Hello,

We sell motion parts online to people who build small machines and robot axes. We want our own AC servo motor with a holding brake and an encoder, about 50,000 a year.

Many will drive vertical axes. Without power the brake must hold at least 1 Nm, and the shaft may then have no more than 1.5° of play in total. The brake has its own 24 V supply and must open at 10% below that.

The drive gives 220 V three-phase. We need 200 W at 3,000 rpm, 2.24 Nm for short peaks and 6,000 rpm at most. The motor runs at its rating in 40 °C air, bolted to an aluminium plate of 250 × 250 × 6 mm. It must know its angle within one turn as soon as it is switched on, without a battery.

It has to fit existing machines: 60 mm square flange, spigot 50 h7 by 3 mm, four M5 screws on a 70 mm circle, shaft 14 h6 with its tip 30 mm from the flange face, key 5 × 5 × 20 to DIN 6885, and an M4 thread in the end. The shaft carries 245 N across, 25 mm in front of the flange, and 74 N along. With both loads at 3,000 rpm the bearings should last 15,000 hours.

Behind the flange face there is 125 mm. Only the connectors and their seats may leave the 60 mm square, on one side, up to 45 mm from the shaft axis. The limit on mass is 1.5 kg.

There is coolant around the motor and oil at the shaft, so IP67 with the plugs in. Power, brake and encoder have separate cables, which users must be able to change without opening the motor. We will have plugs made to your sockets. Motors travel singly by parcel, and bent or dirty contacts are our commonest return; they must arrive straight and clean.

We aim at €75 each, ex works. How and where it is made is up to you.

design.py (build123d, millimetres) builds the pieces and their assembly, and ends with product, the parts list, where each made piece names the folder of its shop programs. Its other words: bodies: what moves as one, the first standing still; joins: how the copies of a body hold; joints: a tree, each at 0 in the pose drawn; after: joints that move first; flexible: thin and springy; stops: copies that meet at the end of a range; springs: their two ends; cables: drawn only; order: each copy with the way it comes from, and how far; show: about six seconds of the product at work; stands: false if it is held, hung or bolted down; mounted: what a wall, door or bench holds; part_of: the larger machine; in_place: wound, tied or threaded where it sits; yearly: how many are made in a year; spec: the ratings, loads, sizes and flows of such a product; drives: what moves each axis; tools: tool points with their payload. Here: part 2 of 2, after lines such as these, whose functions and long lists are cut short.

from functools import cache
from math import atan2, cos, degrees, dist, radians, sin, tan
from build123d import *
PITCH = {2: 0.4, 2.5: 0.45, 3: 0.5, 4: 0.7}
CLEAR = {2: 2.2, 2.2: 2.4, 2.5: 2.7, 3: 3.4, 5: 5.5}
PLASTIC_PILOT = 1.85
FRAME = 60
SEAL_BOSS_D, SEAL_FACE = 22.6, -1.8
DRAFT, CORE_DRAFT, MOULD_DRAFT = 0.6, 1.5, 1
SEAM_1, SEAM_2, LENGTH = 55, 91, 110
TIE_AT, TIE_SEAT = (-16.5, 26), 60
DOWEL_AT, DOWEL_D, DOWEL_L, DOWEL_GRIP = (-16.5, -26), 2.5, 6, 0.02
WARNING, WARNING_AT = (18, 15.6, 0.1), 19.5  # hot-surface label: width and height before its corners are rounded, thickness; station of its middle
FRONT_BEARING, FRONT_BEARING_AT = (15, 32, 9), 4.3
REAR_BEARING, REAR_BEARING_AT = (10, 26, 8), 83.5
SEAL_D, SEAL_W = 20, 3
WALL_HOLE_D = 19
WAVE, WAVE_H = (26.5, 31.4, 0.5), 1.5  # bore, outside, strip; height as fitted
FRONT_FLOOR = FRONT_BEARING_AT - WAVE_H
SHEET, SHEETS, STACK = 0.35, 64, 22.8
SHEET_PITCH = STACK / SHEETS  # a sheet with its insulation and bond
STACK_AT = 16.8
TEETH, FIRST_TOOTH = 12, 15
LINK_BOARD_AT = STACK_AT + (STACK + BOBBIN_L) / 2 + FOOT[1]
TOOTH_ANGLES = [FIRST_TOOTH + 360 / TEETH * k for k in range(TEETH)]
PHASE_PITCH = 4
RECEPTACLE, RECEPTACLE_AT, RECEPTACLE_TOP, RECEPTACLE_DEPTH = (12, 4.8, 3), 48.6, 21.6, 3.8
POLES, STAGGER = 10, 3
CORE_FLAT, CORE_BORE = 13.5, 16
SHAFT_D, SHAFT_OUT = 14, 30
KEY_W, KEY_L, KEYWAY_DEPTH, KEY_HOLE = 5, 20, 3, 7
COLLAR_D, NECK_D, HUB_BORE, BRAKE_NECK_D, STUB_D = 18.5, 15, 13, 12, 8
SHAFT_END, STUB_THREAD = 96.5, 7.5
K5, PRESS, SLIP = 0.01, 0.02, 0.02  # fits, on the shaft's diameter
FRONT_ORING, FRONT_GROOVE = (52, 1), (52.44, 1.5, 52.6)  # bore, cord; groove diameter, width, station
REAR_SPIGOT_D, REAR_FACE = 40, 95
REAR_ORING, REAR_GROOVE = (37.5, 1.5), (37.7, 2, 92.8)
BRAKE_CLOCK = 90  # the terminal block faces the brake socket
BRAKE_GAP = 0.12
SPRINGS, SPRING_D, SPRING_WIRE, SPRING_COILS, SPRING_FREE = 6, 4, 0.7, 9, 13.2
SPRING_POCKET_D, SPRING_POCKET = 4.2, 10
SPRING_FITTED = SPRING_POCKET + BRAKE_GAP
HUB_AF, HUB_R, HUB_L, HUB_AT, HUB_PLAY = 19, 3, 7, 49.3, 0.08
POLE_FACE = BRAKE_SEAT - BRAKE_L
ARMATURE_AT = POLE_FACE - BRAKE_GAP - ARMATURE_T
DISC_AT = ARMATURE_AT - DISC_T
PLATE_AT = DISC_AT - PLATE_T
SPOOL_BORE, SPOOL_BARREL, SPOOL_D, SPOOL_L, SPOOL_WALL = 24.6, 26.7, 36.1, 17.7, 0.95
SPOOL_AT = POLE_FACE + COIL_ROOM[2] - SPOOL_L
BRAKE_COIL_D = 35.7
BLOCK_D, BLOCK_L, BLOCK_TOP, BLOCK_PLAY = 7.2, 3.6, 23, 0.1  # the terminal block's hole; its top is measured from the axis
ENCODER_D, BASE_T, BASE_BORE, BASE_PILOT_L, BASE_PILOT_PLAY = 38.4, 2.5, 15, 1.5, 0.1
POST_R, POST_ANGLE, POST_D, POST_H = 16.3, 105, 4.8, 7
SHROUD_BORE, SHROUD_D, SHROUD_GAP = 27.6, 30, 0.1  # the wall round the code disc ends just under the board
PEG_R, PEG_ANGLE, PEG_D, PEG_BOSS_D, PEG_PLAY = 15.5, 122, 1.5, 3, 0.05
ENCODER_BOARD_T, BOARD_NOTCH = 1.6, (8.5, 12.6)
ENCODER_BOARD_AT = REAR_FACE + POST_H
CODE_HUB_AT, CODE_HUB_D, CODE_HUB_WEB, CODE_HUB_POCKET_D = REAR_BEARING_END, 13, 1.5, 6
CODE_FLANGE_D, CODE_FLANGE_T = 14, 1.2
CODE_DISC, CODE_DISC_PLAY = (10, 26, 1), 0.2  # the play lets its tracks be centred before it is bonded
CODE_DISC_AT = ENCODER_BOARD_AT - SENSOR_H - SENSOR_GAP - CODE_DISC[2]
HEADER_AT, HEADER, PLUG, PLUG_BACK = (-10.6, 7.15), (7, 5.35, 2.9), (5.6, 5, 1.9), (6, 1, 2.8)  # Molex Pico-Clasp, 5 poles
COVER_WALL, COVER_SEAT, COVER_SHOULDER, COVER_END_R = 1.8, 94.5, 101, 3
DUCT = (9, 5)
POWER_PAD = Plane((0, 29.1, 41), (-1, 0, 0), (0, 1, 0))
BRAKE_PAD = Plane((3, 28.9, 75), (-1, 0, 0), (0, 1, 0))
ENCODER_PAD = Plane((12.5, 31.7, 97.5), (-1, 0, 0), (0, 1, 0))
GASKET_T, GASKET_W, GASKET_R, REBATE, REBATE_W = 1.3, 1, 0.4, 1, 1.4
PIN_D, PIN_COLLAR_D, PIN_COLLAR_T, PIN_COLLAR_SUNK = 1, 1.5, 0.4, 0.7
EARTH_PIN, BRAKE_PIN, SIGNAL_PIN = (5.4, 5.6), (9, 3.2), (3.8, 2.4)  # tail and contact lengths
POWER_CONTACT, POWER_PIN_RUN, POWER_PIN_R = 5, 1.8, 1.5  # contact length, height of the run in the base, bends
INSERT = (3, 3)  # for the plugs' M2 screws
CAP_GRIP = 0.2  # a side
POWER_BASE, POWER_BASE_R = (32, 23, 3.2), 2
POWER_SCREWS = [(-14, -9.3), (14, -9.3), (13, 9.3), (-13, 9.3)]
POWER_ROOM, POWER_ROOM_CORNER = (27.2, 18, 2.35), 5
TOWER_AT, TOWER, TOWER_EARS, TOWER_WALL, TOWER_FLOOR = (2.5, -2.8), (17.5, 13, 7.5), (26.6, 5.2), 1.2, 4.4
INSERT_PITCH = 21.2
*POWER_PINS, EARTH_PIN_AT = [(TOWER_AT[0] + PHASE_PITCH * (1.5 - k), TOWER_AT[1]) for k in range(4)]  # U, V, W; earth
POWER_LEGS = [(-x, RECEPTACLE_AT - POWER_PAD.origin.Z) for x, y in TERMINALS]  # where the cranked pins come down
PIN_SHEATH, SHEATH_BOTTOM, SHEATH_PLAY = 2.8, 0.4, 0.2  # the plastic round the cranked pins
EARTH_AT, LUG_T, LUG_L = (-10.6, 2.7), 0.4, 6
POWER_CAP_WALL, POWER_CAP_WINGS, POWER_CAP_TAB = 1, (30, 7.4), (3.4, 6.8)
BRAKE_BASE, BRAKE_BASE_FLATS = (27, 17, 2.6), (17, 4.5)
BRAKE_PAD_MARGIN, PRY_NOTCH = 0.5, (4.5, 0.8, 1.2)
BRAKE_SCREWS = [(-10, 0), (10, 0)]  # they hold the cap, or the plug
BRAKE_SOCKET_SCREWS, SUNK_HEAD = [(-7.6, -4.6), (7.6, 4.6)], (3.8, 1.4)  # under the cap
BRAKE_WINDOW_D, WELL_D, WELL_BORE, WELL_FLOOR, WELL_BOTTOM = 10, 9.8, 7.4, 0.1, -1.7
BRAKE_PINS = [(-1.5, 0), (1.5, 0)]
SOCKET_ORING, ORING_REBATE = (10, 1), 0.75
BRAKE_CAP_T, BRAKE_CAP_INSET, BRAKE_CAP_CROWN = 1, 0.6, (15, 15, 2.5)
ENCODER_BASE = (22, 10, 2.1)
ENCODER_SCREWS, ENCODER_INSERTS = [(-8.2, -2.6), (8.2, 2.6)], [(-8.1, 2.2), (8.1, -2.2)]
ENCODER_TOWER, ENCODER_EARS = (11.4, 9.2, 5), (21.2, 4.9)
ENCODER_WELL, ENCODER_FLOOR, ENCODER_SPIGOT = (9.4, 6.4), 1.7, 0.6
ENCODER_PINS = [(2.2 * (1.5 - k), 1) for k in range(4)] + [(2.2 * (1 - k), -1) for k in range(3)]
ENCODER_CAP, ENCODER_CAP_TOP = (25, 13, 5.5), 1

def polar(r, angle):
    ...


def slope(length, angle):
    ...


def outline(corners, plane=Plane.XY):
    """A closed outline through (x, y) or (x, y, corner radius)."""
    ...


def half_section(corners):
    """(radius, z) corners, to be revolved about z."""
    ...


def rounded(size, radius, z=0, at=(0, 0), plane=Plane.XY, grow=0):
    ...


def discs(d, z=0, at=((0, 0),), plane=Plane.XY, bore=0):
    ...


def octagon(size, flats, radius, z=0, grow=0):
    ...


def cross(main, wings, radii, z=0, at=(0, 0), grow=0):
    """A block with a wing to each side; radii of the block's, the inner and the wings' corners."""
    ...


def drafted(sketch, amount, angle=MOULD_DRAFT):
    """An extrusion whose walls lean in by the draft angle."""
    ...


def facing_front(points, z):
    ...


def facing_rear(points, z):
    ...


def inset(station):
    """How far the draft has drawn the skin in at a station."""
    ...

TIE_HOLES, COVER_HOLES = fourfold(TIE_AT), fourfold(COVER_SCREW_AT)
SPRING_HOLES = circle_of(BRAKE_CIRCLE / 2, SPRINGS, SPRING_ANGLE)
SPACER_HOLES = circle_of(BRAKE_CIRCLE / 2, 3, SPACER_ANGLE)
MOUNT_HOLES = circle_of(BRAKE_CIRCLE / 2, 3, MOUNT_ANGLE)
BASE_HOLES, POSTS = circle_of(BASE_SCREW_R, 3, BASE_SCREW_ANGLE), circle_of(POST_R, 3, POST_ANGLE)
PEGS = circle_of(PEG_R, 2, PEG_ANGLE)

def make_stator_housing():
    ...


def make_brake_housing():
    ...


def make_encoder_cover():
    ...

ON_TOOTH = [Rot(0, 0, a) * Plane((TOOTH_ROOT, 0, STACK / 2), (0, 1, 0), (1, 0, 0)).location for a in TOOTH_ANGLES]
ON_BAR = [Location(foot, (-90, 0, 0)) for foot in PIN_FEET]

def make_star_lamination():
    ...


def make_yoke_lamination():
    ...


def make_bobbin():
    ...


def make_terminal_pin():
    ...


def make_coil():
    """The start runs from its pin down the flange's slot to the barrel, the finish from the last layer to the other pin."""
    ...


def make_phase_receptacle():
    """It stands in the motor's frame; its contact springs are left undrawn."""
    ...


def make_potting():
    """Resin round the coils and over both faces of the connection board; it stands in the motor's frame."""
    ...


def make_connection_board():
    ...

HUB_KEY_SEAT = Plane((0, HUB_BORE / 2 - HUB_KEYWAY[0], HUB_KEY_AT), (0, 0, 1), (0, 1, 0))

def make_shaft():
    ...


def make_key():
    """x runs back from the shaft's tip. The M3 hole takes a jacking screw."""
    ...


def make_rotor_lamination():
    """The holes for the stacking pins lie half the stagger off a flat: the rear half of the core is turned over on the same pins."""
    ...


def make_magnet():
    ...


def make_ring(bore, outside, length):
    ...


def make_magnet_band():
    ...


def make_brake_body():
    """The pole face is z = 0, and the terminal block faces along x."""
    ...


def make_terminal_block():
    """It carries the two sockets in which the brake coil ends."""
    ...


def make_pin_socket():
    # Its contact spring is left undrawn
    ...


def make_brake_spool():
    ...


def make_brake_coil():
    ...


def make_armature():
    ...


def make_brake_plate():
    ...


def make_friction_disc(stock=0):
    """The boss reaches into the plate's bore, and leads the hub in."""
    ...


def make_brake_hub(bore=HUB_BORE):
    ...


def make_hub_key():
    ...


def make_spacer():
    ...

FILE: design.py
def make_brake_spring():
    # Drawn as the tube that its coils fill
    return make_ring(SPRING_D - 2 * SPRING_WIRE, SPRING_D, SPRING_FITTED)


# ---------------------------------------------------------------- encoder
CODE_SEAT = CODE_DISC_AT - CODE_HUB_AT
CODE_HUB_L = CODE_SEAT + CODE_DISC[2] + 0.3
CODE_HUB_SOCKET = SHAFT_END + 0.3 - CODE_HUB_AT  # the hub bears on the rear bearing's inner ring, and clamps it
CODE_PILOT = [((CODE_DISC[0] - CODE_DISC_PLAY) / 2 - 0.3, CODE_HUB_L), ((CODE_DISC[0] - CODE_DISC_PLAY) / 2, CODE_HUB_L - 0.3),
              ((CODE_DISC[0] - CODE_DISC_PLAY) / 2, CODE_SEAT), (CODE_FLANGE_D / 2, CODE_SEAT)]
CODE_BARREL = [(CODE_HUB_D / 2 - 0.3, 0), (CODE_HUB_D / 2, 0.3), (CODE_HUB_D / 2, CODE_SEAT - CODE_FLANGE_T - 1),
               (CODE_FLANGE_D / 2, CODE_SEAT - CODE_FLANGE_T)]
CODE_BORE = [(STUB_D / 2 + 0.3, 0), (STUB_D / 2, 0.3), (STUB_D / 2, CODE_HUB_SOCKET), (CLEAR[3] / 2, CODE_HUB_SOCKET)]
BOARD_NOTCH_R = 1


def make_encoder_hub():
    floor = CODE_HUB_SOCKET + CODE_HUB_WEB
    with BuildPart() as hub:
        revolve(half_section([*CODE_PILOT, *reversed(CODE_BARREL), *CODE_BORE, (CLEAR[3] / 2, floor),
                              (CODE_HUB_POCKET_D / 2, floor), (CODE_HUB_POCKET_D / 2, CODE_HUB_L)]), Axis.Z)
    return hub.part


def make_code_disc():
    with BuildPart() as disc:
        extrude(discs(CODE_DISC[1], bore=CODE_DISC[0]), CODE_DISC[2])
        chamfer(disc.edges().filter_by(GeomType.CIRCLE), 0.2)
    return disc.part


def lead_notch(z=0):
    """The bay outside the shroud, in base and board, in which the leads pass to the rear."""
    x, y = BOARD_NOTCH
    return outline([(x, y, BOARD_NOTCH_R), (ENCODER_D, y), (x, ENCODER_D)], Plane.XY.offset(z))


def make_encoder_base():
    """With the board as its lid, the shroud shuts the code disc in."""
    r, pilot, rim = ENCODER_D / 2, (WALL_HOLE_D - BASE_PILOT_PLAY) / 2, POST_H - SHROUD_GAP
    lean = slope(rim - BASE_T, MOULD_DRAFT)
    with BuildPart() as base:
        revolve(half_section([(BASE_BORE / 2, -BASE_PILOT_L), (pilot - 0.3, -BASE_PILOT_L), (pilot, 0.3 - BASE_PILOT_L), (pilot, 0),
                              (r, 0), (r - 0.05, BASE_T), (SHROUD_D / 2, BASE_T), (SHROUD_D / 2 - lean, rim), (SHROUD_BORE / 2, rim),
                              (SHROUD_BORE / 2 - lean, BASE_T, 0.4), (BASE_BORE / 2 + 0.1, BASE_T)]), Axis.Z)
        extrude(lead_notch(), BASE_T, mode=Mode.SUBTRACT)
        add(drafted(discs(POST_D, BASE_T, POSTS), POST_H - BASE_T))
        # Two pegs locate the board
        add(drafted(discs(PEG_BOSS_D, BASE_T, PEGS), rim - BASE_T))
        extrude(discs(PEG_D, rim, PEGS), ENCODER_BOARD_T + 0.6)
        chamfer(base.edges().group_by(Axis.Z)[-1], 0.3)
        with Locations(*POSTS):
            Hole(PLASTIC_PILOT / 2)
        with Locations(*BASE_HOLES):
            Hole(CLEAR[2] / 2)
    return base.part


def make_encoder_board():
    with BuildPart() as board:
        extrude(discs(ENCODER_D), ENCODER_BOARD_T)
        extrude(lead_notch(), ENCODER_BOARD_T, mode=Mode.SUBTRACT)
        with Locations(*POSTS):
            Hole(CLEAR[2.2] / 2)
        with Locations(*PEGS):
            Hole((PEG_D + PEG_PLAY) / 2)
    return board.part


PLUG_IN = 3.2


def make_board_header():
    with BuildPart() as header:
        extrude(rounded(HEADER, 0.2), HEADER[2])
        with Locations((0, HEADER[1] / 2, HEADER[2] / 2)):
            Box(PLUG[0], 2 * PLUG_IN, PLUG[2], mode=Mode.SUBTRACT)
    return header.part


def make_board_plug():
    with BuildPart() as plug:
        Box(*PLUG, align=(Align.CENTER, Align.MIN, Align.CENTER))
        with Locations((0, PLUG[1], 0)):
            Box(*PLUG_BACK, align=(Align.CENTER, Align.MAX, Align.CENTER))
    return plug.part


# ---------------------------------------------------------------- sockets and caps
def power_room(z=0, grow=0):
    return octagon(POWER_ROOM, [v - 2 * POWER_ROOM_CORNER for v in POWER_ROOM[:2]], 2, z, grow)


INSERTS = [(TOWER_AT[0] + s * INSERT_PITCH / 2, TOWER_AT[1]) for s in (-1, 1)]
TOWER_TOP = POWER_BASE[2] + TOWER[2]
# Each phase pin is cranked back through the base, and comes down behind the stator's coils into the receptacle
CRANK = dist(POWER_PINS[0], POWER_LEGS[0])
CRANK_ANGLE = degrees(atan2(POWER_LEGS[0][1] - POWER_PINS[0][1], POWER_LEGS[0][0] - POWER_PINS[0][0]))
ON_POWER_PINS = [Location((*p, 0), (0, 0, CRANK_ANGLE)) for p in POWER_PINS]
SHEATH_END = RECEPTACLE_TOP + SHEATH_PLAY - POWER_PAD.origin.Y
POWER_PIN_TOP, POWER_PIN_TIP = TOWER_FLOOR + POWER_CONTACT, RECEPTACLE_TOP - RECEPTACLE_DEPTH + 0.4 - POWER_PAD.origin.Y


def make_power_pin():
    with BuildPart() as pin:
        with BuildLine(Plane.XZ) as path:
            FilletPolyline((0, POWER_PIN_TOP), (0, POWER_PIN_RUN), (CRANK, POWER_PIN_RUN), (CRANK, POWER_PIN_TIP), radius=POWER_PIN_R)
        sweep(discs(PIN_D, POWER_PIN_TOP), path.line)
        chamfer([pin.edges().sort_by(Axis.Z)[k] for k in (0, -1)], 0.25)
    return pin.part


def pin_sheath():
    """The plastic round the three cranked pins: a slab under the base's roof, and a tongue down to the receptacle."""
    r, (u, front), (w, back) = PIN_SHEATH / 2, POWER_PINS[0], POWER_LEGS[2]
    slab = [(u + 1.6 * r, front - r, 1.2), (POWER_LEGS[0][0] + r, back + r + 0.3), (w - 1.6 * r, back + r + 0.3),
            (POWER_PINS[2][0] - 0.7 * r, front - r, 1.2)]
    with BuildPart() as sheath:
        extrude(outline(slab, Plane.XY.offset(REBATE)), POWER_ROOM[2] - REBATE)
        with BuildSketch(Plane.XY.offset(SHEATH_BOTTOM)):
            add(outline(slab))
            with Locations((0, back)):
                Rectangle(POWER_ROOM[0], POWER_BASE[1], align=(Align.CENTER, Align.MIN), mode=Mode.SUBTRACT)
        extrude(amount=REBATE - SHEATH_BOTTOM)
        with BuildSketch(Plane((0, back, REBATE), (1, 0, 0), (0, 0, -1)), mode=Mode.PRIVATE) as tongue:
            SlotCenterToCenter(2 * PHASE_PITCH, PIN_SHEATH)
        add(drafted(tongue.sketch, REBATE - SHEATH_END, DRAFT))
    return sheath.part


def make_power_socket():
    with BuildPart() as socket:
        add(drafted(rounded(POWER_BASE, POWER_BASE_R), POWER_BASE[2]))
        fillet(socket.faces().sort_by(Axis.Z)[-1].edges(), 0.1)
        # Shroud with its keying rib, and an ear for each of the plug's screws
        add(drafted(cross(TOWER, TOWER_EARS, (1, 1.9, 1.5), POWER_BASE[2], TOWER_AT), TOWER[2]))
        add(drafted(rounded(TOWER, 0.6, TOWER_FLOOR, TOWER_AT, grow=-TOWER_WALL - 0.1), TOWER_TOP, -MOULD_DRAFT), mode=Mode.SUBTRACT)
        add(drafted(rounded((1.4, 2.2), 0.4, TOWER_FLOOR, (TOWER_AT[0] + PHASE_PITCH, TOWER_AT[1] + 4.8)), 5))
        extrude(discs(INSERT[0], TOWER_TOP, INSERTS), -INSERT[1] - 1.5, mode=Mode.SUBTRACT)
        # Room for the earth lead and its screw, and the gasket's rebate
        add(drafted(power_room(), POWER_ROOM[2]), mode=Mode.SUBTRACT)
        extrude(power_room(grow=REBATE_W), REBATE, mode=Mode.SUBTRACT)
        # The phase pins' sheath, and the room of all four pins
        add(pin_sheath())
        with Locations(*ON_POWER_PINS):
            add(make_power_pin(), mode=Mode.SUBTRACT)
        with Locations((*EARTH_PIN_AT, TOWER_FLOOR)):
            add(make_earth_pin(), mode=Mode.SUBTRACT)
        with Locations(*POWER_SCREWS):
            Hole(CLEAR[2] / 2)
    return socket.part


def make_power_gasket():
    with BuildPart() as gasket:
        extrude(power_room(grow=(REBATE_W + GASKET_W) / 2), GASKET_T)
        extrude(power_room(grow=(REBATE_W - GASKET_W) / 2), GASKET_T, mode=Mode.SUBTRACT)
        fillet(gasket.faces().filter_by(Axis.Z).edges(), GASKET_R)
    return gasket.part


def make_power_cap():
    wall, height = POWER_CAP_WALL, TOWER[2] + POWER_CAP_WALL
    wings = [v - 2 * wall for v in POWER_CAP_WINGS]
    with BuildPart() as cap:
        add(drafted(cross(TOWER, wings, (2, 1, 0.8), grow=wall), height))
        tab = rounded((POWER_CAP_TAB[0] + 2, POWER_CAP_TAB[1]), 0.5, height - wall, (1 - (POWER_CAP_WINGS[0] + POWER_CAP_TAB[0]) / 2, 0))
        extrude(tab, wall)
        inside = [TOWER[0], TOWER[1] - 2 * CAP_GRIP]
        add(drafted(cross(inside, wings, (1, 1.6, 0.5)), TOWER[2]), mode=Mode.SUBTRACT)
    return cap.part


def pry_notch():
    return rounded((PRY_NOTCH[0], 2 * PRY_NOTCH[1]), 0.4, at=(0, -BRAKE_BASE[1] / 2))


def make_brake_socket():
    rim = BRAKE_BASE[2] + BRAKE_CAP_CROWN[2] - BRAKE_CAP_T - 0.1
    with BuildPart() as socket:
        add(drafted(octagon(BRAKE_BASE, BRAKE_BASE_FLATS, 2), BRAKE_BASE[2]))
        fillet(socket.faces().sort_by(Axis.Z)[-1].edges(), 0.3)
        # O-ring's rebate and the sunk, keyed well for two pins
        extrude(discs(WELL_D + 3), ORING_REBATE, mode=Mode.SUBTRACT)
        revolve(half_section([(0, WELL_BOTTOM), (WELL_D / 2 - 0.3, WELL_BOTTOM), (WELL_D / 2, WELL_BOTTOM + 0.5),
                              (WELL_D / 2, rim), (0, rim)]), Axis.Z)
        with BuildSketch(Plane((0, 0, rim), (1, 0, 0), (0, 0, -1)), mode=Mode.PRIVATE) as well:
            Circle(WELL_BORE / 2)
            with Locations((0, WELL_BORE / 2)):
                Rectangle(WELL_BORE, 2, mode=Mode.SUBTRACT)
        add(drafted(well.sketch, rim - WELL_FLOOR), mode=Mode.SUBTRACT)
        with Locations(*facing_rear(BRAKE_PINS, WELL_FLOOR)):
            add(make_brake_pin(), mode=Mode.SUBTRACT)
        with Locations(*BRAKE_SCREWS):
            Hole(CLEAR[2] / 2)
        with Locations(*facing_rear(BRAKE_SOCKET_SCREWS, BRAKE_BASE[2])):
            CounterBoreHole(CLEAR[2] / 2, SUNK_HEAD[0] / 2, SUNK_HEAD[1])
        extrude(pry_notch(), PRY_NOTCH[2], mode=Mode.SUBTRACT)
    return socket.part


def make_brake_cap():
    with BuildPart() as cap:
        add(drafted(octagon(BRAKE_BASE, BRAKE_BASE_FLATS, 2, grow=-BRAKE_CAP_INSET), BRAKE_CAP_T))
        add(drafted(rounded(BRAKE_CAP_CROWN, 1.3, BRAKE_CAP_T), BRAKE_CAP_CROWN[2] - BRAKE_CAP_T, 3))
        fillet(cap.faces().sort_by(Axis.Z)[-1].edges(), 0.3)
        add(drafted(rounded(BRAKE_CAP_CROWN, 0.6, grow=-BRAKE_CAP_T), BRAKE_CAP_CROWN[2] - BRAKE_CAP_T, 3), mode=Mode.SUBTRACT)
        with Locations(*BRAKE_SCREWS):
            Hole(CLEAR[2] / 2)
    return cap.part


def make_encoder_socket():
    with BuildPart() as socket:
        add(drafted(rounded(ENCODER_BASE, 1), ENCODER_BASE[2]))
        # Keyed shroud with an ear for each of the plug's screws, gasket's rebate and the spigot in the duct
        (a, b), c = [v / 2 for v in ENCODER_TOWER[:2]], ENCODER_EARS[0] / 2
        half = [(a, b, 1.2), (a, ENCODER_EARS[1] - b, 1), (c, ENCODER_EARS[1] - b, 1.5), (c, -b, 1.5)]
        shroud = outline([(s * x, s * y, r) for s in (1, -1) for x, y, r in half], Plane.XY.offset(ENCODER_BASE[2]))
        add(drafted(shroud, ENCODER_TOWER[2] - ENCODER_BASE[2]))
        extrude(discs(INSERT[0], ENCODER_TOWER[2], ENCODER_INSERTS), -INSERT[1] - 1, mode=Mode.SUBTRACT)
        a, b = [v / 2 for v in ENCODER_WELL]
        well = [(a, b), (-a, b), (-a, 1.4 - b), (1.4 - a, -b), (a - 1.4, -b), (a, 1.4 - b)]
        add(drafted(outline([(*p, 0.5) for p in well], Plane.XY.offset(ENCODER_FLOOR)), 4, -MOULD_DRAFT), mode=Mode.SUBTRACT)
        extrude(rounded(DUCT, 1 + REBATE_W, grow=REBATE_W), REBATE, mode=Mode.SUBTRACT)
        extrude(rounded(DUCT, 0.9, REBATE, grow=-0.1), -REBATE - ENCODER_SPIGOT)
        with Locations(*facing_rear(ENCODER_PINS, ENCODER_FLOOR)):
            add(make_signal_pin(), mode=Mode.SUBTRACT)
        with Locations(*ENCODER_SCREWS):
            Hole(CLEAR[2.2] / 2)
    return socket.part


def make_encoder_gasket():
    with BuildPart() as gasket:
        for grow, mode in (((REBATE_W + GASKET_W) / 2, Mode.ADD), ((REBATE_W - GASKET_W) / 2, Mode.SUBTRACT)):
            extrude(rounded(DUCT, 1 + grow, grow=grow), GASKET_T, mode=mode)
        fillet(gasket.faces().filter_by(Axis.Z).edges(), GASKET_R)
    return gasket.part


def make_encoder_cap():
    with BuildPart() as cap:
        add(drafted(rounded(ENCODER_CAP, 1.8), ENCODER_CAP[2], 2))
        fillet(cap.faces().sort_by(Axis.Z)[-1].edges(), 0.5)
        add(drafted(rounded(ENCODER_BASE, 0.9, grow=-CAP_GRIP), ENCODER_CAP[2] - ENCODER_CAP_TOP), mode=Mode.SUBTRACT)
    return cap.part


def pin_section(tail, contact):
    """The socket's floor is z = 0; the collar anchors the pin in the plastic that is moulded round it."""
    r, collar, top, under = PIN_D / 2, PIN_COLLAR_D / 2, -PIN_COLLAR_SUNK, -PIN_COLLAR_SUNK - PIN_COLLAR_T
    return [(0, -tail), (r - 0.15, -tail), (r, 0.3 - tail), (r, under), (collar, under), (collar, top), (r, top),
            (r, contact - 0.4), (r - 0.15, contact), (0, contact)]


def make_earth_pin():
    with BuildPart() as pin:
        revolve(half_section(pin_section(*EARTH_PIN)), Axis.Z)
    return pin.part


def make_brake_pin():
    with BuildPart() as pin:
        revolve(half_section(pin_section(*BRAKE_PIN)), Axis.Z)
    return pin.part


def make_signal_pin():
    with BuildPart() as pin:
        revolve(half_section(pin_section(*SIGNAL_PIN)), Axis.Z)
    return pin.part


# ---------------------------------------------------------------- standard parts
LUG_BARREL_D = 1.9


def make_earth_lug():
    # The locking teeth are left off
    with BuildPart() as lug:
        with BuildSketch():
            Circle(2.75)
            with Locations((0, -2)):
                Rectangle(1.6, 4)
            Circle(1.6, mode=Mode.SUBTRACT)
        extrude(amount=LUG_T)
        extrude(discs(LUG_BARREL_D, LUG_L, [(0, LUG_BARREL_D / 2 + 0.05)], Plane.XZ), -2.8)
        extrude(discs(1.2, LUG_L, [(0, LUG_BARREL_D / 2 + 0.05)], Plane.XZ), -1.9, mode=Mode.SUBTRACT)
    return lug.part


def make_bearing_ring(size, outer):
    """The outer ring carries the seals and the row of balls, which runs in the inner ring's groove."""
    bore, outside, width = size
    pitch, ball = (bore + outside) / 4, 0.14 * (outside - bore)
    with BuildPart() as ring:
        if outer:
            extrude(discs(outside, bore=bore + 0.35 * (outside - bore)), width)
        else:
            extrude(discs(bore + 0.32 * (outside - bore), bore=bore), width)
        chamfer(ring.edges().filter_by(GeomType.CIRCLE).group_by(SortBy.RADIUS)[-1 if outer else 0], 0.3)
        with Locations((0, 0, width / 2)):
            Torus(pitch, ball if outer else ball + SLIP, mode=Mode.ADD if outer else Mode.SUBTRACT)
    return ring.part


def make_oil_seal():
    """Its open side and its lip face out, toward the machine's oil; its back stands on the seat's shoulder."""
    r, lip, web = SEAL_D / 2, SHAFT_D / 2 - 0.15, SEAL_W - 1.1
    with BuildPart() as seal:
        revolve(half_section([(lip + 0.7, SEAL_W), (r - 0.1, SEAL_W), (r + 0.1, SEAL_W - 0.4), (r + 0.1, 0), (r - 0.9, 0), (r - 0.9, web),
                              (lip + 1.3, web), (lip + 1.2, 0.4), (lip + 0.4, 0.4), (lip, 0.8), (lip, 1.2)]), Axis.Z)
    return seal.part


def make_wave_washer():
    """Three waves, drawn as fitted; its free height is 2.4."""
    strip = WAVE[2]
    rise = (WAVE_H - strip) / 2 + 0.02
    rims = [Edge.make_spline([Vector(*polar(r, a), (WAVE_H - strip) / 2 + rise * cos(radians(3 * a))) for a in range(0, 360, 15)], periodic=True)
            for r in (WAVE[0] / 2, WAVE[1] / 2)]
    with BuildPart() as washer:
        add(Solid.extrude(Face.make_surface_from_curves(*rims), (0, 0, strip)))
    return washer.part


def make_o_ring(bore, cord):
    with BuildPart() as ring:
        Torus((bore + cord) / 2, cord / 2)
    return ring.part


def make_warning_label():
    """The hot-surface sign; its print is left undrawn."""
    x, y = WARNING[0] / 2, WARNING[1] / 2
    with BuildPart() as label:
        extrude(outline([(-x, -y, 1), (x, -y, 1), (0, y, 1)]), WARNING[2])
    return label.part


def make_dowel():
    with BuildPart() as dowel:
        extrude(discs(DOWEL_D), DOWEL_L)
        chamfer(dowel.edges().filter_by(GeomType.CIRCLE), 0.2)
    return dowel.part


def make_screw(d, length, head_d, head_h, key=0, crown=0.25):
    """A hexagon socket for that key, or else a cross recess."""
    with BuildPart() as screw:
        extrude(discs(head_d), head_h)
        fillet(screw.edges().sort_by(Axis.Z)[-1], crown)
        extrude(discs(d), -length)
        chamfer(screw.edges().sort_by(Axis.Z)[0], 0.12 * d)
        with BuildSketch(Plane.XY.offset(head_h)):
            if key:
                RegularPolygon(key / 2, 6, major_radius=False)
            else:
                Rectangle(d, d / 4)
                Rectangle(d / 4, d)
        extrude(amount=-0.55 * head_h, mode=Mode.SUBTRACT)
    return screw.part


# ---------------------------------------------------------------- places
MOTOR = Plane((0, 0, FRAME / 2), (-1, 0, 0), (0, 1, 0)).location
BRAKE = MOTOR * Rot(0, 0, BRAKE_CLOCK)
POWER_SOCKET, BRAKE_SOCKET, ENCODER_SOCKET = [MOTOR * pad.location for pad in (POWER_PAD, BRAKE_PAD, ENCODER_PAD)]
MAGNETS = [(STAGGER * row + 360 / POLES * k, STACK_AT + STACK * (1 + 2 * row) / 4) for row in (0, 1) for k in range(POLES)]
BOARD_TOP = ENCODER_BOARD_AT + ENCODER_BOARD_T
PLUG_AT = (HEADER_AT[0], HEADER_AT[1] - HEADER[1] / 2 + PLUG_IN, BOARD_TOP + HEADER[2] / 2)


def station(z, turn=0):
    return MOTOR * Location((0, 0, z), (0, 0, turn))


BLOCK = BRAKE_SOCKET * Pos(0, 0, BLOCK_TOP - BRAKE_PAD.origin.Y)
# The label lies on the drafted skin, in front of the power socket
WARNING_PLACE = MOTOR * Plane((0, FRAME / 2 - inset(WARNING_AT), WARNING_AT), (-1, 0, 0), (0, 1, slope(1, DRAFT))).location
CORE_SHEETS = [station(STACK_AT + k * SHEET_PITCH) if k < SHEETS / 2
               else station(STACK_AT + (k + 1) * SHEET_PITCH, STAGGER) * Rot(180, 0, 0) for k in range(SHEETS)]


if __name__ == "__main__":
    star, yoke, core = make_star_lamination(), make_yoke_lamination(), make_rotor_lamination()
    bobbin, coil, magnet = make_bobbin(), make_coil(), make_magnet()
    spring, spacer, insert = make_brake_spring(), make_spacer(), make_ring(2, INSERT[0], -INSERT[1])
    power_pin, brake_pin, signal_pin = make_power_pin(), make_brake_pin(), make_signal_pin()
    terminal_pin, pin_socket = make_terminal_pin(), make_pin_socket()
    tie_screw, cover_screw = make_screw(3, 12, 5.5, 3, 2.5), make_screw(2.5, 8, 4.5, 2.5, 2)
    plate_screw, brake_screw = make_screw(3, 14, 5.7, 1.65, 2, 1.3), make_screw(3, 35, 5.7, 1.65, 2, 1.3)
    base_screw, tapping_screw = make_screw(2, 6, 3.8, 2, 1.5), make_screw(2.2, 6.5, 4.2, 1.8, crown=0.8)
    socket_screw, cap_screw = make_screw(2, 6, 3.5, 1.3, crown=0.7), make_screw(2, 6, 4, 1.6, crown=0.8)
    sunk_screw = make_screw(2, 4, 3.5, 1.3, crown=0.7)
    assembly = Compound(children=[
        MOTOR * make_stator_housing(),  # Stator housing-1
        MOTOR * make_brake_housing(),  # Brake housing-1
        MOTOR * make_encoder_cover(),  # Encoder cover-1
        WARNING_PLACE * make_warning_label(),  # Warning label-1
        MOTOR * Pos(*DOWEL_AT, SEAM_1 - DOWEL_L / 2) * make_dowel(),  # Dowel-1
        *[MOTOR * place * tie_screw for place in facing_rear(TIE_HOLES, TIE_SEAT)],  # Tie screw
        *[MOTOR * place * cover_screw for place in facing_rear(COVER_HOLES, COVER_SEAT)],  # Cover screw
        station(FRONT_GROOVE[2]) * make_o_ring(*FRONT_ORING),  # Housing O-ring-1
        station(REAR_GROOVE[2]) * make_o_ring(*REAR_ORING),  # Cover O-ring-1
        station(SEAL_FACE) * make_oil_seal(),  # Oil seal-1
        station(FRONT_BEARING_AT) * make_bearing_ring(FRONT_BEARING, True),  # Front bearing outer ring-1
        station(FRONT_BEARING_AT) * make_bearing_ring(FRONT_BEARING, False),  # Front bearing inner ring-1
        station(REAR_BEARING_AT) * make_bearing_ring(REAR_BEARING, True),  # Rear bearing outer ring-1
        station(REAR_BEARING_AT) * make_bearing_ring(REAR_BEARING, False),  # Rear bearing inner ring-1
        station(FRONT_FLOOR) * make_wave_washer(),  # Wave washer-1
        *[station(STACK_AT + k * SHEET_PITCH, FIRST_TOOTH) * star for k in range(SHEETS)],  # Star lamination
        *[station(STACK_AT + k * SHEET_PITCH, FIRST_TOOTH) * yoke for k in range(SHEETS)],  # Yoke lamination
        *[station(STACK_AT) * place * bobbin for place in ON_TOOTH],  # Bobbin
        *[station(STACK_AT) * place * coil for place in ON_TOOTH],  # Stator coil
        *[station(STACK_AT) * place * pin * terminal_pin for place in ON_TOOTH for pin in ON_BAR],  # Terminal pin
        MOTOR * make_potting(),  # Potting-1
        station(LINK_BOARD_AT) * make_connection_board(),  # Connection board-1
        MOTOR * make_phase_receptacle(),  # Phase receptacle-1
        MOTOR * make_shaft(),  # Shaft-1
        MOTOR * Plane((0, SHAFT_D / 2 - KEYWAY_DEPTH, -SHAFT_OUT), (0, 0, 1), (0, 1, 0)).location * make_key(),  # Key-1
        *[place * core for place in CORE_SHEETS],  # Rotor lamination
        *[station(z, angle) * Pos(CORE_FLAT, 0) * magnet for angle, z in MAGNETS],  # Rotor magnet
        station(STACK_AT) * make_magnet_band(),  # Magnet band-1
        station(HUB_AT) * make_brake_hub(),  # Brake hub-1
        MOTOR * HUB_KEY_SEAT.location * make_hub_key(),  # Hub key-1
        station(DISC_AT, 45) * make_friction_disc(),  # Friction disc-1
        BRAKE * Pos(0, 0, POLE_FACE) * make_brake_body(),  # Brake body-1
        station(SPOOL_AT) * make_brake_spool(),  # Brake spool-1
        station(SPOOL_AT + SPOOL_WALL) * make_brake_coil(),  # Brake coil-1
        BLOCK * make_terminal_block(),  # Terminal block-1
        *[BLOCK * Pos(*p) * pin_socket for p in BRAKE_PINS],  # Pin socket
        BRAKE * Pos(0, 0, ARMATURE_AT) * make_armature(),  # Armature-1
        BRAKE * Pos(0, 0, PLATE_AT) * make_brake_plate(),  # Brake plate-1
        *[BRAKE * place * spring for place in facing_rear(SPRING_HOLES, POLE_FACE - BRAKE_GAP)],  # Brake spring
        *[BRAKE * place * spacer for place in facing_rear(SPACER_HOLES + MOUNT_HOLES, DISC_AT)],  # Spacer
        *[BRAKE * place * plate_screw for place in facing_front(SPACER_HOLES, PLATE_AT)],  # Plate screw
        *[BRAKE * place * brake_screw for place in facing_front(MOUNT_HOLES, PLATE_AT)],  # Brake screw
        station(REAR_FACE) * make_encoder_base(),  # Encoder base-1
        *[MOTOR * place * base_screw for place in facing_rear(BASE_HOLES, REAR_FACE + BASE_T)],  # Base screw
        station(CODE_HUB_AT) * make_encoder_hub(),  # Encoder hub-1
        station(CODE_DISC_AT) * make_code_disc(),  # Code disc-1
        station(CODE_HUB_AT + CODE_HUB_SOCKET + CODE_HUB_WEB) * make_screw(3, 8, 5.5, 3, 2.5),  # Hub screw-1
        station(ENCODER_BOARD_AT) * make_encoder_board(),  # Encoder board-1
        *[MOTOR * place * tapping_screw for place in facing_rear(POSTS, BOARD_TOP)],  # Board screw
        MOTOR * Pos(*HEADER_AT, BOARD_TOP) * Rot(0, 0, 180) * make_board_header(),  # Board header-1
        MOTOR * Pos(*PLUG_AT) * Rot(0, 0, 180) * make_board_plug(),  # Board plug-1
        POWER_SOCKET * make_power_socket(),  # Power socket-1
        POWER_SOCKET * Pos(0, 0, (REBATE - GASKET_T) / 2) * make_power_gasket(),  # Power gasket-1
        POWER_SOCKET * Pos(*TOWER_AT, POWER_BASE[2]) * make_power_cap(),  # Power cap-1
        *[POWER_SOCKET * place * power_pin for place in ON_POWER_PINS],  # Power pin
        POWER_SOCKET * Pos(*EARTH_PIN_AT, TOWER_FLOOR) * make_earth_pin(),  # Earth pin-1
        *[POWER_SOCKET * Pos(*p, TOWER_TOP) * insert for p in INSERTS],  # Insert
        *[POWER_SOCKET * Pos(*p, POWER_BASE[2]) * socket_screw for p in POWER_SCREWS],  # Power socket screw
        POWER_SOCKET * Pos(*EARTH_AT) * make_earth_lug(),  # Earth lug-1
        POWER_SOCKET * Pos(*EARTH_AT, LUG_T) * make_screw(3, 4, 5.7, 1.65, 2, 1.3),  # Earth screw-1
        BRAKE_SOCKET * make_brake_socket(),  # Brake socket-1
        BRAKE_SOCKET * Pos(0, 0, ORING_REBATE / 2) * make_o_ring(*SOCKET_ORING),  # Socket O-ring-1
        BRAKE_SOCKET * Pos(0, 0, BRAKE_BASE[2]) * make_brake_cap(),  # Brake cap-1
        *[BRAKE_SOCKET * Pos(*p, WELL_FLOOR) * brake_pin for p in BRAKE_PINS],  # Brake pin
        *[BRAKE_SOCKET * Pos(*p, BRAKE_BASE[2] - SUNK_HEAD[1]) * sunk_screw for p in BRAKE_SOCKET_SCREWS],  # Brake socket screw
        *[BRAKE_SOCKET * Pos(*p, BRAKE_BASE[2] + BRAKE_CAP_T) * cap_screw for p in BRAKE_SCREWS],  # Brake cap screw
        ENCODER_SOCKET * make_encoder_socket(),  # Encoder socket-1
        ENCODER_SOCKET * Pos(0, 0, (REBATE - GASKET_T) / 2) * make_encoder_gasket(),  # Encoder gasket-1
        ENCODER_SOCKET * Pos(0, 0, ENCODER_TOWER[2] + ENCODER_CAP_TOP - ENCODER_CAP[2]) * make_encoder_cap(),  # Encoder cap-1
        *[ENCODER_SOCKET * Pos(*p, ENCODER_FLOOR) * signal_pin for p in ENCODER_PINS],  # Signal pin
        *[ENCODER_SOCKET * Pos(*p, ENCODER_BASE[2]) * tapping_screw for p in ENCODER_SCREWS],  # Encoder socket screw
        *[ENCODER_SOCKET * Pos(*p, ENCODER_TOWER[2]) * insert for p in ENCODER_INSERTS],  # Insert
    ])


# ---------------------------------------------------------------- the product
def copies(name, last, first=1):
    return [f"{name}-{k}" for k in range(first, last + 1)]


def spot(point, place=MOTOR):
    return [round(v, 3) for v in (place * Pos(*point)).position]


def way(vector, place=MOTOR):
    return [round(b - a, 3) for a, b in zip(spot((0, 0, 0), place), spot(vector, place))]


def lead(d, colour, points, place=MOTOR):
    return {"d": d, "finish": f"{colour} plastic", "through": [["frame", spot(p, place), way(v, place)] for p, v in points]}

def earth_lead():
    """From the pin's tail in a loop through the housing's window to the lug: the socket stands 25 aside while the lug is screwed down."""
    (x0, y0), x1, y1, r, low, high = EARTH_PIN_AT, EARTH_AT[0], EARTH_AT[1] - LUG_L, 3.6, -0.6, LUG_BARREL_D / 2 + 0.05
    return lead(1.1, "#9acd32", [((x0, y0 + PIN_D / 2, low), (0, 1, 0)), ((x0 + r, y0 + 1 + r, low), (1, 0, 0)),
                                 ((x0 + 2 * r, y0 + 1, low), (0, -1, 0)), ((x0 + 2 * r, y1, low), (0, -1, 0)),
                                 ((x0 + r, y1 - r, low), (-1, 0, 0)), ((x1 + r + 1, y1 - r, high), (-1, 0, 0)),
                                 ((x1, y1, high), (0, 1, 0))], POWER_SOCKET)


def brake_lead(pin, colour):
    """From the coil one turn up the hole to its socket: the terminal block lifts 12 for soldering."""
    side, r, top = pin[0] / abs(pin[0]), BLOCK_D / 2 - 1, -BLOCK_L - 0.2
    start = (BRAKE_COIL_D ** 2 / 4 - (BRAKE_PAD.origin.X - side * r) ** 2) ** 0.5 + 0.2 - BLOCK_TOP
    turn = [((*polar(side * radius, 90 * k), z), (*polar(side, 90 * k + 90), 0.1))
            for k, (radius, z) in enumerate([(r, start), (r, top - 0.9), (r, top - 0.5), (r - 0.5, top - 0.2), (abs(pin[0]), top)])]
    return lead(0.4, colour, turn, BLOCK)


def encoder_lead(pin, pole, colour):
    """Down the duct, outside the shroud through the board's notch, and in a loop over the board to the plug: the cover lifts 50 for plugging."""
    x0, y0, z0 = ENCODER_PAD.from_local_coords((*pin, ENCODER_FLOOR - SIGNAL_PIN[0]))
    x, y, z, bend, loop = BOARD_NOTCH[0] + 0.8 + 0.7 * pole, BOARD_NOTCH[1] + 0.7, BOARD_TOP + 3.4, 2, -2
    end = (PLUG_AT[0] + 2 - pole, PLUG_AT[1] - PLUG[1], PLUG_AT[2])
    r = (x - end[0]) / 2
    return lead(0.6, colour, [((x0, y0, z0), (0, -1, 0)), ((x, y + bend, z0), (0, -1, 0)), ((x, y, z0 + bend), (0, 0, 1)),
                              ((x, y, z - bend), (0, 0, 1)), ((x, y - bend, z), (0, -1, 0)), ((x, loop, z), (0, -1, 0)),
                              ((x - r, loop - r, z), (-1, 0, 0)), ((end[0], loop, z), (0, 1, 0)), (end, (0, 1, 0))])


def put(names, side, travel):
    return {"put": [names] if isinstance(names, str) else names, "from": side, "travel": travel}


def group(name, first, *steps):
    return {"group": name, "steps": [{"put": [first]}, *steps]}


def moulded_round_pins(name, carrier, side, *steps):
    # The carrier is moulded round the pins, not pushed on
    return {"group": name, "steps": [{"put": CONTACTS[carrier]}, put(carrier, side, 15), *steps]}


def stacked(name, first=2, travel=5):
    return [put(sheet, REAR, travel) for sheet in copies(name, SHEETS, first)]


def bonded(name):
    return [[a, b, "glue"] for a, b in zip(copies(name, SHEETS), copies(name, SHEETS, 2))]


def made(folder, material, finish):
    return {"folder": folder, "material": material, "finish": finish}


FRONT, REAR, ABOVE, BELOW = [0, -1, 0], [0, 1, 0], [0, 0, 1], [0, 0, -1]
PAINT, PLASTIC = "#3a3c42 paint", "#33353e plastic"
COIL_PINS = {k: copies("Terminal pin", 2 * k, 2 * k - 1) for k in range(1, TEETH + 1)}
CONTACTS = {"Power socket-1": [*copies("Power pin", 3), "Earth pin-1"], "Brake socket-1": copies("Brake pin", 2),
            "Encoder socket-1": copies("Signal pin", 7), "Terminal block-1": copies("Pin socket", 2),
            **{f"Bobbin-{k}": pins for k, pins in COIL_PINS.items()}}
SHAFT_TIP = spot((0, 0, -SHAFT_OUT))
LOAD_POINT = spot((0, 0, 5 - SHAFT_OUT))

product = {
    "name": "AC servo motor with holding brake, 200 W, 60 mm flange",
    "yearly": 50000,
    "pieces": {
        "Stator housing": made("stator_housing", "aluminium A380", PAINT),
        "Brake housing": made("brake_housing", "aluminium A380", PAINT),
        "Encoder cover": made("encoder_cover", "PBT-GF30 V0", PLASTIC),
        "Shaft": made("shaft", "steel C45", "steel"),
        "Key": made("key", "steel C45", "steel"),
        # Every sheet of the cores is insulated on both faces
        "Star lamination": made("star_lamination", "electrical steel M270-35A", "steel"),
        "Yoke lamination": made("yoke_lamination", "electrical steel M270-35A", "steel"),
        "Rotor lamination": made("rotor_lamination", "electrical steel M270-35A", "steel"),
        # The bobbins insulate the winding from the core, and bear class F like its wire and resin; PPS is V0 by nature
        "Bobbin": made("bobbin", "PPS-GF40", "#e8e2cf plastic"),
        "Connection board": made("connection_board", "FR4", "green plastic"),
        "Brake body": made("brake_body", "sintered steel", "blackened steel"),
        "Brake spool": made("brake_spool", "PBT-GF30 V0", "#e8e2cf plastic"),
        "Armature": made("armature", "steel DC01", "steel"),
        "Brake plate": made("brake_plate", "steel DC01", "steel"),
        # The lining is a fibre-filled phenolic friction compound, with a static friction of 0.35 at least on steel up to 120 C;
        "Friction disc": made("friction_disc", "bakelite", "#5a4632 plastic"),
        "Brake hub": made("brake_hub", "sintered steel", "blackened steel"),
        "Terminal block": made("terminal_block", "PBT-GF30 V0", "#e8e2cf plastic"),
        "Spacer": made("spacer", "cold-heading steel C10C", "zinc steel"),
        "Brake spring": made("brake_spring", "spring steel", "steel"),
        "Encoder hub": made("encoder_hub", "aluminium 6061-T6", "aluminium"),
        "Encoder base": made("encoder_base", "PBT-GF30 V0", "black plastic"),
        "Encoder board": made("encoder_board", "FR4", "green plastic"),
        "Power socket": made("power_socket", "PBT-GF30 V0", PLASTIC),
        "Power gasket": made("power_gasket", "rubber NBR", "black rubber"),
        "Power cap": made("power_cap", "TPE", PLASTIC),
        "Power pin": made("power_pin", "brass C260", "gold"),
        "Earth pin": made("earth_pin", "brass C260", "gold"),
        "Brake pin": made("brake_pin", "brass C260", "gold"),
        "Signal pin": made("signal_pin", "brass C260", "gold"),
        "Brake socket": made("brake_socket", "PBT-GF30 V0", PLASTIC),
        "Brake cap": made("brake_cap", "PBT-GF30 V0", PLASTIC),
        "Encoder socket": made("encoder_socket", "PBT-GF30 V0", PLASTIC),
        "Encoder gasket": made("encoder_gasket", "rubber NBR", "black rubber"),
        "Encoder cap": made("encoder_cap", "TPE", PLASTIC),
        "Stator coil": {"bought": "enamelled copper wire 0.315 mm, grade 2, class F: motor winding of 87 turns, 1.29 ohm, 1.4 A",
                        "material": "copper", "finish": "copper", "grams": 4.2},
        "Terminal pin": {"bought": "solder pin 0.6 x 5, tinned", "material": "phosphor bronze", "finish": "zinc steel"},
        "Phase receptacle": {"bought": "connector, right-angle board socket strip for 1 mm pins, 3 poles at 4 mm, 8 A",
                             "material": "PBT-GF30 V0", "finish": "black plastic", "grams": 0.5},
        "Brake coil": {"bought": "enamelled copper wire 0.2 mm: solenoid winding of 1360 turns, 24 V 7.9 W",
                       "material": "copper", "finish": "copper", "grams": 38},
        "Pin socket": {"bought": "closed contact socket for a 1 mm pin, gilded, 3 A", "material": "brass C360", "finish": "gold"},
        "Potting": {"bought": "epoxy potting resin, class F", "material": "resin", "finish": "clear", "grams": 15},
        "Rotor magnet": {"bought": "sintered NdFeB N45SH motor magnet, crowned, 8.4 x 2.25 x 11.3", "material": "steel",
                         "finish": "chrome", "grams": 1.4},
        "Magnet band": {"bought": "glass fibre banding tape with epoxy", "material": "resin", "finish": "clear", "grams": 0.5},
        # Both bearings are sealed and greased; balls, cage and seals are drawn with the outer ring
        "Front bearing outer ring": {"bought": "BEARING 6002", "grams": 22},
        "Front bearing inner ring": {"bought": "BEARING 6002", "grams": 8},
        "Rear bearing outer ring": {"bought": "BEARING 6000", "grams": 14},
        "Rear bearing inner ring": {"bought": "BEARING 6000", "grams": 5},
        "Hub key": {"bought": "parallel key DIN 6885 A 3 x 3 x 6", "material": "steel C45", "finish": "steel"},
        "Wave washer": {"bought": "wave spring washer 31.4 x 26.5 x 0.5, free height 2.4, 80 N", "material": "spring steel",
                        "finish": "blackened steel", "flexible": True},
        "Oil seal": {"bought": "radial shaft lip seal G 14 x 20 x 3, NBR", "material": "rubber NBR", "finish": "black rubber", "grams": 1.5},
        "Housing O-ring": {"bought": "ORING 52x1", "material": "rubber NBR"},
        "Cover O-ring": {"bought": "ORING 37.5x1.5", "material": "rubber NBR"},
        "Socket O-ring": {"bought": "ORING 10x1", "material": "rubber NBR"},
        "Code disc": {"bought": "reflective code disc for iC-PZ2656, chrome on glass, 26 x 10 x 1", "material": "glass", "finish": "chrome",
                      "grams": 1.1},
        "Board header": {"bought": "connector Molex Pico-Clasp 202396-0507, 1 A, 105 C", "material": "PA6", "finish": "white plastic", "grams": 0.1},
        "Board plug": {"bought": "connector Molex Pico-Clasp 501330-0500, keyed, 1 A, 105 C", "material": "PA6", "finish": "white plastic", "grams": 0.1},
        "Earth lug": {"bought": "earth ring terminal M3 with locking teeth, tinned", "material": "copper", "finish": "zinc steel"},
        "Insert": {"bought": "INSERT M2x3"},
        "Dowel": {"bought": "ISO2338 2.5x6"},
        "Warning label": {"bought": "hot-surface warning label ISO 7010-W017, polyester, self-adhesive, oil-proof, to 120 C",
                          "material": "resin", "finish": "yellow plastic"},
        # Every screw in metal, but for the earth screw, has a locking coat to DIN 267-27
        "Tie screw": {"bought": "ISO4762 M3x12", "finish": "blackened steel"},
        "Cover screw": {"bought": "ISO4762 M2.5x8", "finish": "blackened steel"},
        "Brake screw": {"bought": "ISO7380 M3x35"},
        "Plate screw": {"bought": "ISO7380 M3x14"},
        "Base screw": {"bought": "ISO4762 M2x6"},
        "Hub screw": {"bought": "ISO4762 M3x8"},
        "Earth screw": {"bought": "ISO7380 M3x4"},
        "Brake cap screw": {"bought": "ISO7045 M2x6", "finish": "blackened steel"},
        "Board screw": {"bought": "TAPPING 2.2x6.5"},
        "Encoder socket screw": {"bought": "TAPPING 2.2x6.5"},
        "Power socket screw": {"bought": "pan head screw JIS B1111 M2x6, cross recess", "material": "steel", "finish": "blackened steel",
                               "threads": [{"male": True, "d": 2, "pitch": PITCH[2], "from": [0, 0, 0], "to": [0, 0, -6]}]},
        "Brake socket screw": {"bought": "pan head screw JIS B1111 M2x4, cross recess", "material": "steel", "finish": "blackened steel",
                               "threads": [{"male": True, "d": 2, "pitch": PITCH[2], "from": [0, 0, 0], "to": [0, 0, -4]}]},
    },
    "bodies": {
        "frame": ["Stator housing-1"],
        # The friction disc turns with the rotor, and also floats along its hub
        "rotor": ["Shaft-1", "Key-1", *copies("Rotor lamination", SHEETS), *copies("Rotor magnet", 2 * POLES), "Magnet band-1",
                  "Front bearing inner ring-1", "Rear bearing inner ring-1", "Hub key-1", "Brake hub-1", "Friction disc-1",
                  "Encoder hub-1", "Code disc-1", "Hub screw-1"],
        "armature": ["Armature-1"],
    },
    "joins": [
        *bonded("Star lamination"), *bonded("Yoke lamination"), *bonded("Rotor lamination"),
        # The teeth key into the yoke's notches, where the potting resin bonds them
        *[[a, b, "glue"] for a, b in zip(copies("Star lamination", SHEETS), copies("Yoke lamination", SHEETS))],
        # A shrink fit: the empty housing is heated to 140 C
        *[[sheet, "Stator housing-1", "press"] for sheet in copies("Yoke lamination", SHEETS)],
        *[[sheet, "Shaft-1", "press"] for sheet in copies("Rotor lamination", SHEETS)],
        *[[name, "Potting-1", "glue"] for name in copies("Stator coil", TEETH) + copies("Bobbin", TEETH)],
        *[[pin, other, "solder"] for k, pins in COIL_PINS.items() for pin in pins for other in (f"Stator coil-{k}", "Connection board-1")],
        ["Phase receptacle-1", "Connection board-1", "solder"], ["Phase receptacle-1", "Potting-1", "glue"],
        ["Potting-1", "Yoke lamination-1", "glue"],
        # Each magnet is bonded to all the sheets under it; the middle one is named
        *[[f"Rotor magnet-{k + 1}", f"Rotor lamination-{SHEETS // 4 * (1 + 2 * (k // POLES))}", "glue"] for k in range(2 * POLES)],
        *[[name, "Magnet band-1", "glue"] for name in copies("Rotor magnet", 2 * POLES)],
        ["Key-1", "Shaft-1", "press"], ["Brake hub-1", "Shaft-1", "press"],
        ["Front bearing inner ring-1", "Shaft-1", "press"], ["Rear bearing inner ring-1", "Shaft-1", "press"],
        ["Oil seal-1", "Stator housing-1", "press"], ["Dowel-1", "Stator housing-1", "press"],
        ["Brake spool-1", "Brake body-1", "glue"], ["Brake coil-1", "Brake spool-1", "glue"], ["Terminal block-1", "Brake body-1", "glue"],
        ["Code disc-1", "Encoder hub-1", "glue"],
        # The plug holds by its friction lock and pulls out by hand
        ["Board header-1", "Encoder board-1", "solder"], ["Board plug-1", "Board header-1", "press"],
        *[[carrier, pin, "overmould"] for carrier, pins in CONTACTS.items() for pin in pins],
        # The inserts are knurled and set in hot
        *[[name, "Power socket-1", "press"] for name in copies("Insert", 2)],
        *[[name, "Encoder socket-1", "press"] for name in copies("Insert", 4, 3)],
        ["Power cap-1", "Power socket-1", "press"], ["Encoder cap-1", "Encoder socket-1", "press"],
        ["Warning label-1", "Stator housing-1", "glue"],
    ],
    "joints": [
        {"name": "shaft", "type": "hinge", "on": "frame", "moves": "rotor", "at": spot((0, 0, 0)), "axis": FRONT, "after": {"brake": BRAKE_GAP}},
        {"name": "brake", "type": "slide", "on": "frame", "moves": "armature", "at": spot((0, 0, ARMATURE_AT)), "axis": REAR,
         "range": [0, BRAKE_GAP]},
    ],
    "stops": [{"joint": "brake", "at": 0, "between": ["Armature-1", "Friction disc-1"]},
              {"joint": "brake", "at": BRAKE_GAP, "between": ["Armature-1", "Brake body-1"]}],
    # Six springs press with 140 N: two faces at radius 16.6 and friction 0.35 hold 1.6 N m, and still 1.3 at friction 0.28.
    # At 120 C and 21.6 V the coil's 290 ampere-turns draw the armature with 275 N, and lift it up to a gap of 0.25
    "springs": [{"copy": f"Brake spring-{k + 1}", "from": ["frame", spot((*p, POLE_FACE + SPRING_POCKET), BRAKE)],
                 "to": ["armature", spot((*p, POLE_FACE - BRAKE_GAP), BRAKE)]} for k, p in enumerate(SPRING_HOLES)],
    # 0.46 N m/A and 5.2 ohm a phase: 0.64 N m at 1.4 A and 3000 rpm, 2.24 N m within 6.6 A, 6000 rpm at most.
    "drives": [{"joint": "shaft", "by": ["Stator coil-1", "Rotor magnet-1"], "rated": 0.64, "peak": 2.24, "speed": 36000, "brake": True}],
    "tools": [{"on": "Shaft-1", "at": LOAD_POINT, "payload_kg": 25}],
    # Supply rails, all from the cabinet, which is left out:
    #   U, V, W   servo drive, 220 V three-phase, 1.4 A rated, 6.6 A peak: the three cranked power pins plug into the receptacle on the
    #             connection board; four coils in series to a phase, star point. All joints are potted; bare live metal is 3 mm from earth
    #   earth     earth pin, which mates first, green-yellow lead, lug on its own screw in the stator housing
    #   24 V DC   brake supply through the drive's brake relay, 0.33 A: brake pins A and B plug into the terminal block's sockets;
    #             brown and blue leads, brake coil
    #   5 V DC    drive's encoder port, 0.15 A: encoder pins 3 and 4; data pair on 1 and 2, shield on 7; five leads to the keyed plug
    #             on the encoder board. This type is absolute within one turn and has no battery, so 5 and 6 are empty
    #   stop      the cabinet's off button or alarm relay drops the contactor and the 24 V, and the springs close the brake
    "cables": [
        earth_lead(),
        *[brake_lead(*each) for each in zip(BRAKE_PINS, ("brown", "blue"))],
        *[encoder_lead(ENCODER_PINS[pin], pole, colour)
          for pole, (pin, colour) in enumerate([(0, "blue"), (1, "yellow"), (2, "red"), (3, "black"), (6, "green")])],
    ],
    "order": [
        *[moulded_round_pins(f"coil {k}", f"Bobbin-{k}", FRONT, {"put": [f"Stator coil-{k}"], "in_place": "wound"}) for k in COIL_PINS],
        group("connection board", "Connection board-1", put("Phase receptacle-1", REAR, 5)),
        group("yoke", "Yoke lamination-1", *stacked("Yoke lamination")),
        group("stator", "Star lamination-1", *stacked("Star lamination"),
              *[put(f"@coil {k + 1}", way((*polar(1, a), 0)), 15) for k, a in enumerate(TOOTH_ANGLES)],
              put("@yoke", FRONT, 35), put("@connection board", REAR, 10), {"put": ["Potting-1"], "in_place": "poured"}),
        group("brake coil", "Brake spool-1", {"put": ["Brake coil-1"], "in_place": "wound"}),
        moulded_round_pins("terminal block", "Terminal block-1", BELOW),
        # The six spacers are ground as a set, to armature and disc as measured plus the gap
        group("brake", "Brake body-1", put("@brake coil", FRONT, 22), put("@terminal block", ABOVE, 10),
              put(copies("Brake spring", SPRINGS), FRONT, 15), put("Armature-1", FRONT, 15), put(copies("Spacer", 6), FRONT, 15),
              put("Friction disc-1", FRONT, 15), put("Brake plate-1", FRONT, 15), put(copies("Plate screw", 3), FRONT, 20)),
        group("brake housing", "Brake housing-1", put("Housing O-ring-1", FRONT, 10), put("Cover O-ring-1", REAR, 10)),
        # The core is bonded first and pressed on as two stacks, not sheet by sheet
        group("rotor", "Shaft-1", *stacked("Rotor lamination", 1, 85),
              *[put(f"Rotor magnet-{k + 1}", way((*polar(1, a), 0)), 10) for k, (a, z) in enumerate(MAGNETS)],
              {"put": ["Magnet band-1"], "in_place": "wound"}, put("Hub key-1", ABOVE, 10), put("Brake hub-1", REAR, 50),
              put(["Front bearing outer ring-1", "Front bearing inner ring-1"], FRONT, 50),
              # The brake, held open through its sockets, slides onto the hub in full view; only then is the rear bearing pressed on
              put("@brake", REAR, 50), put(["Rear bearing outer ring-1", "Rear bearing inner ring-1"], REAR, 20),
              put("@brake housing", REAR, 50), put(copies("Brake screw", 3), FRONT, 45)),
        moulded_round_pins("power socket", "Power socket-1", BELOW, put(copies("Insert", 2), ABOVE, 10), put("Power gasket-1", BELOW, 5)),
        moulded_round_pins("brake socket", "Brake socket-1", BELOW, put("Socket O-ring-1", BELOW, 8)),
        moulded_round_pins("encoder socket", "Encoder socket-1", BELOW, put(copies("Insert", 4, 3), ABOVE, 10), put("Encoder gasket-1", BELOW, 6)),
        group("cover", "Encoder cover-1", put("@encoder socket", ABOVE, 10), put(copies("Encoder socket screw", 2), ABOVE, 12)),
        group("encoder board", "Encoder board-1", put("Board header-1", REAR, 5)),
        {"put": ["Stator housing-1"]},
        # A gauge in the housing's window clocks the stator by the receptacle's boss
        put("@stator", REAR, 45), put("Wave washer-1", REAR, 60), put("Dowel-1", REAR, 10),
        put("@rotor", REAR, 90), put(copies("Tie screw", 4), REAR, 55),
        # The earth lead comes on the power socket; both sockets plug straight in from outside
        put("Earth lug-1", ABOVE, 10), put("Earth screw-1", ABOVE, 10),
        put("@power socket", ABOVE, 15), put(copies("Power socket screw", 4), ABOVE, 20),
        put("@brake socket", ABOVE, 15), put(copies("Brake socket screw", 2), ABOVE, 15),
        put("Brake cap-1", ABOVE, 10), put(copies("Brake cap screw", 2), ABOVE, 15),
        put("Encoder base-1", REAR, 15), put(copies("Base screw", 3), REAR, 15), put("Encoder hub-1", REAR, 20), put("Hub screw-1", REAR, 20),
        # A camera centres the disc's tracks on the turning shaft within 0.003 before its glue is cured. With the board on,
        # the motor runs against a master encoder, and the board stores the error that is left and the commutation angle
        put("Code disc-1", REAR, 10), put("@encoder board", REAR, 10),
        put(copies("Board screw", 3), REAR, 12), {"put": ["Board plug-1"], "path": [[0, 0, -PLUG_IN - 0.4], [0, 10, 0]]},
        put("@cover", REAR, 25), put(copies("Cover screw", 4), REAR, 30),
        put("Oil seal-1", FRONT, 40), put("Key-1", ABOVE, 10), put("Power cap-1", ABOVE, 15), put("Encoder cap-1", ABOVE, 10),
        put("Warning label-1", ABOVE, 10),
    ],
    "show": [{"move": {"brake": BRAKE_GAP}, "seconds": 0.4}, {"move": {"shaft": 90}, "seconds": 0.7},
             {"move": {"shaft": 180}, "seconds": 0.7}, {"move": {"shaft": 1080}, "seconds": 2},
             {"move": {"shaft": 0}, "seconds": 2}, {"move": {"brake": 0}, "seconds": 0.4}],
    "stands": False,
    "mounted": ["Stator housing-1"],
    "part_of": "servo axis of a machine or robot",
    "spec": {
        # volts is the motor's supply; the brake has 24 V and the encoder 5 V, each through its own socket
        "grams": 1300, "size": [FRAME, SHAFT_OUT + LENGTH, None], "volts": 220, "watts": 200, "ip": 67,
        "mates": [["Stator housing-1", "PCD 70"], ["Shaft-1", "M4"]],
        "loads": [{"on": "Shaft-1", "newtons": 245, "way": [0, 0, -1], "at": LOAD_POINT},
                  {"on": "Shaft-1", "newtons": 74, "way": REAR, "at": SHAFT_TIP},
                  {"joint": "shaft", "newton_metres": 2.24}],
    },
}
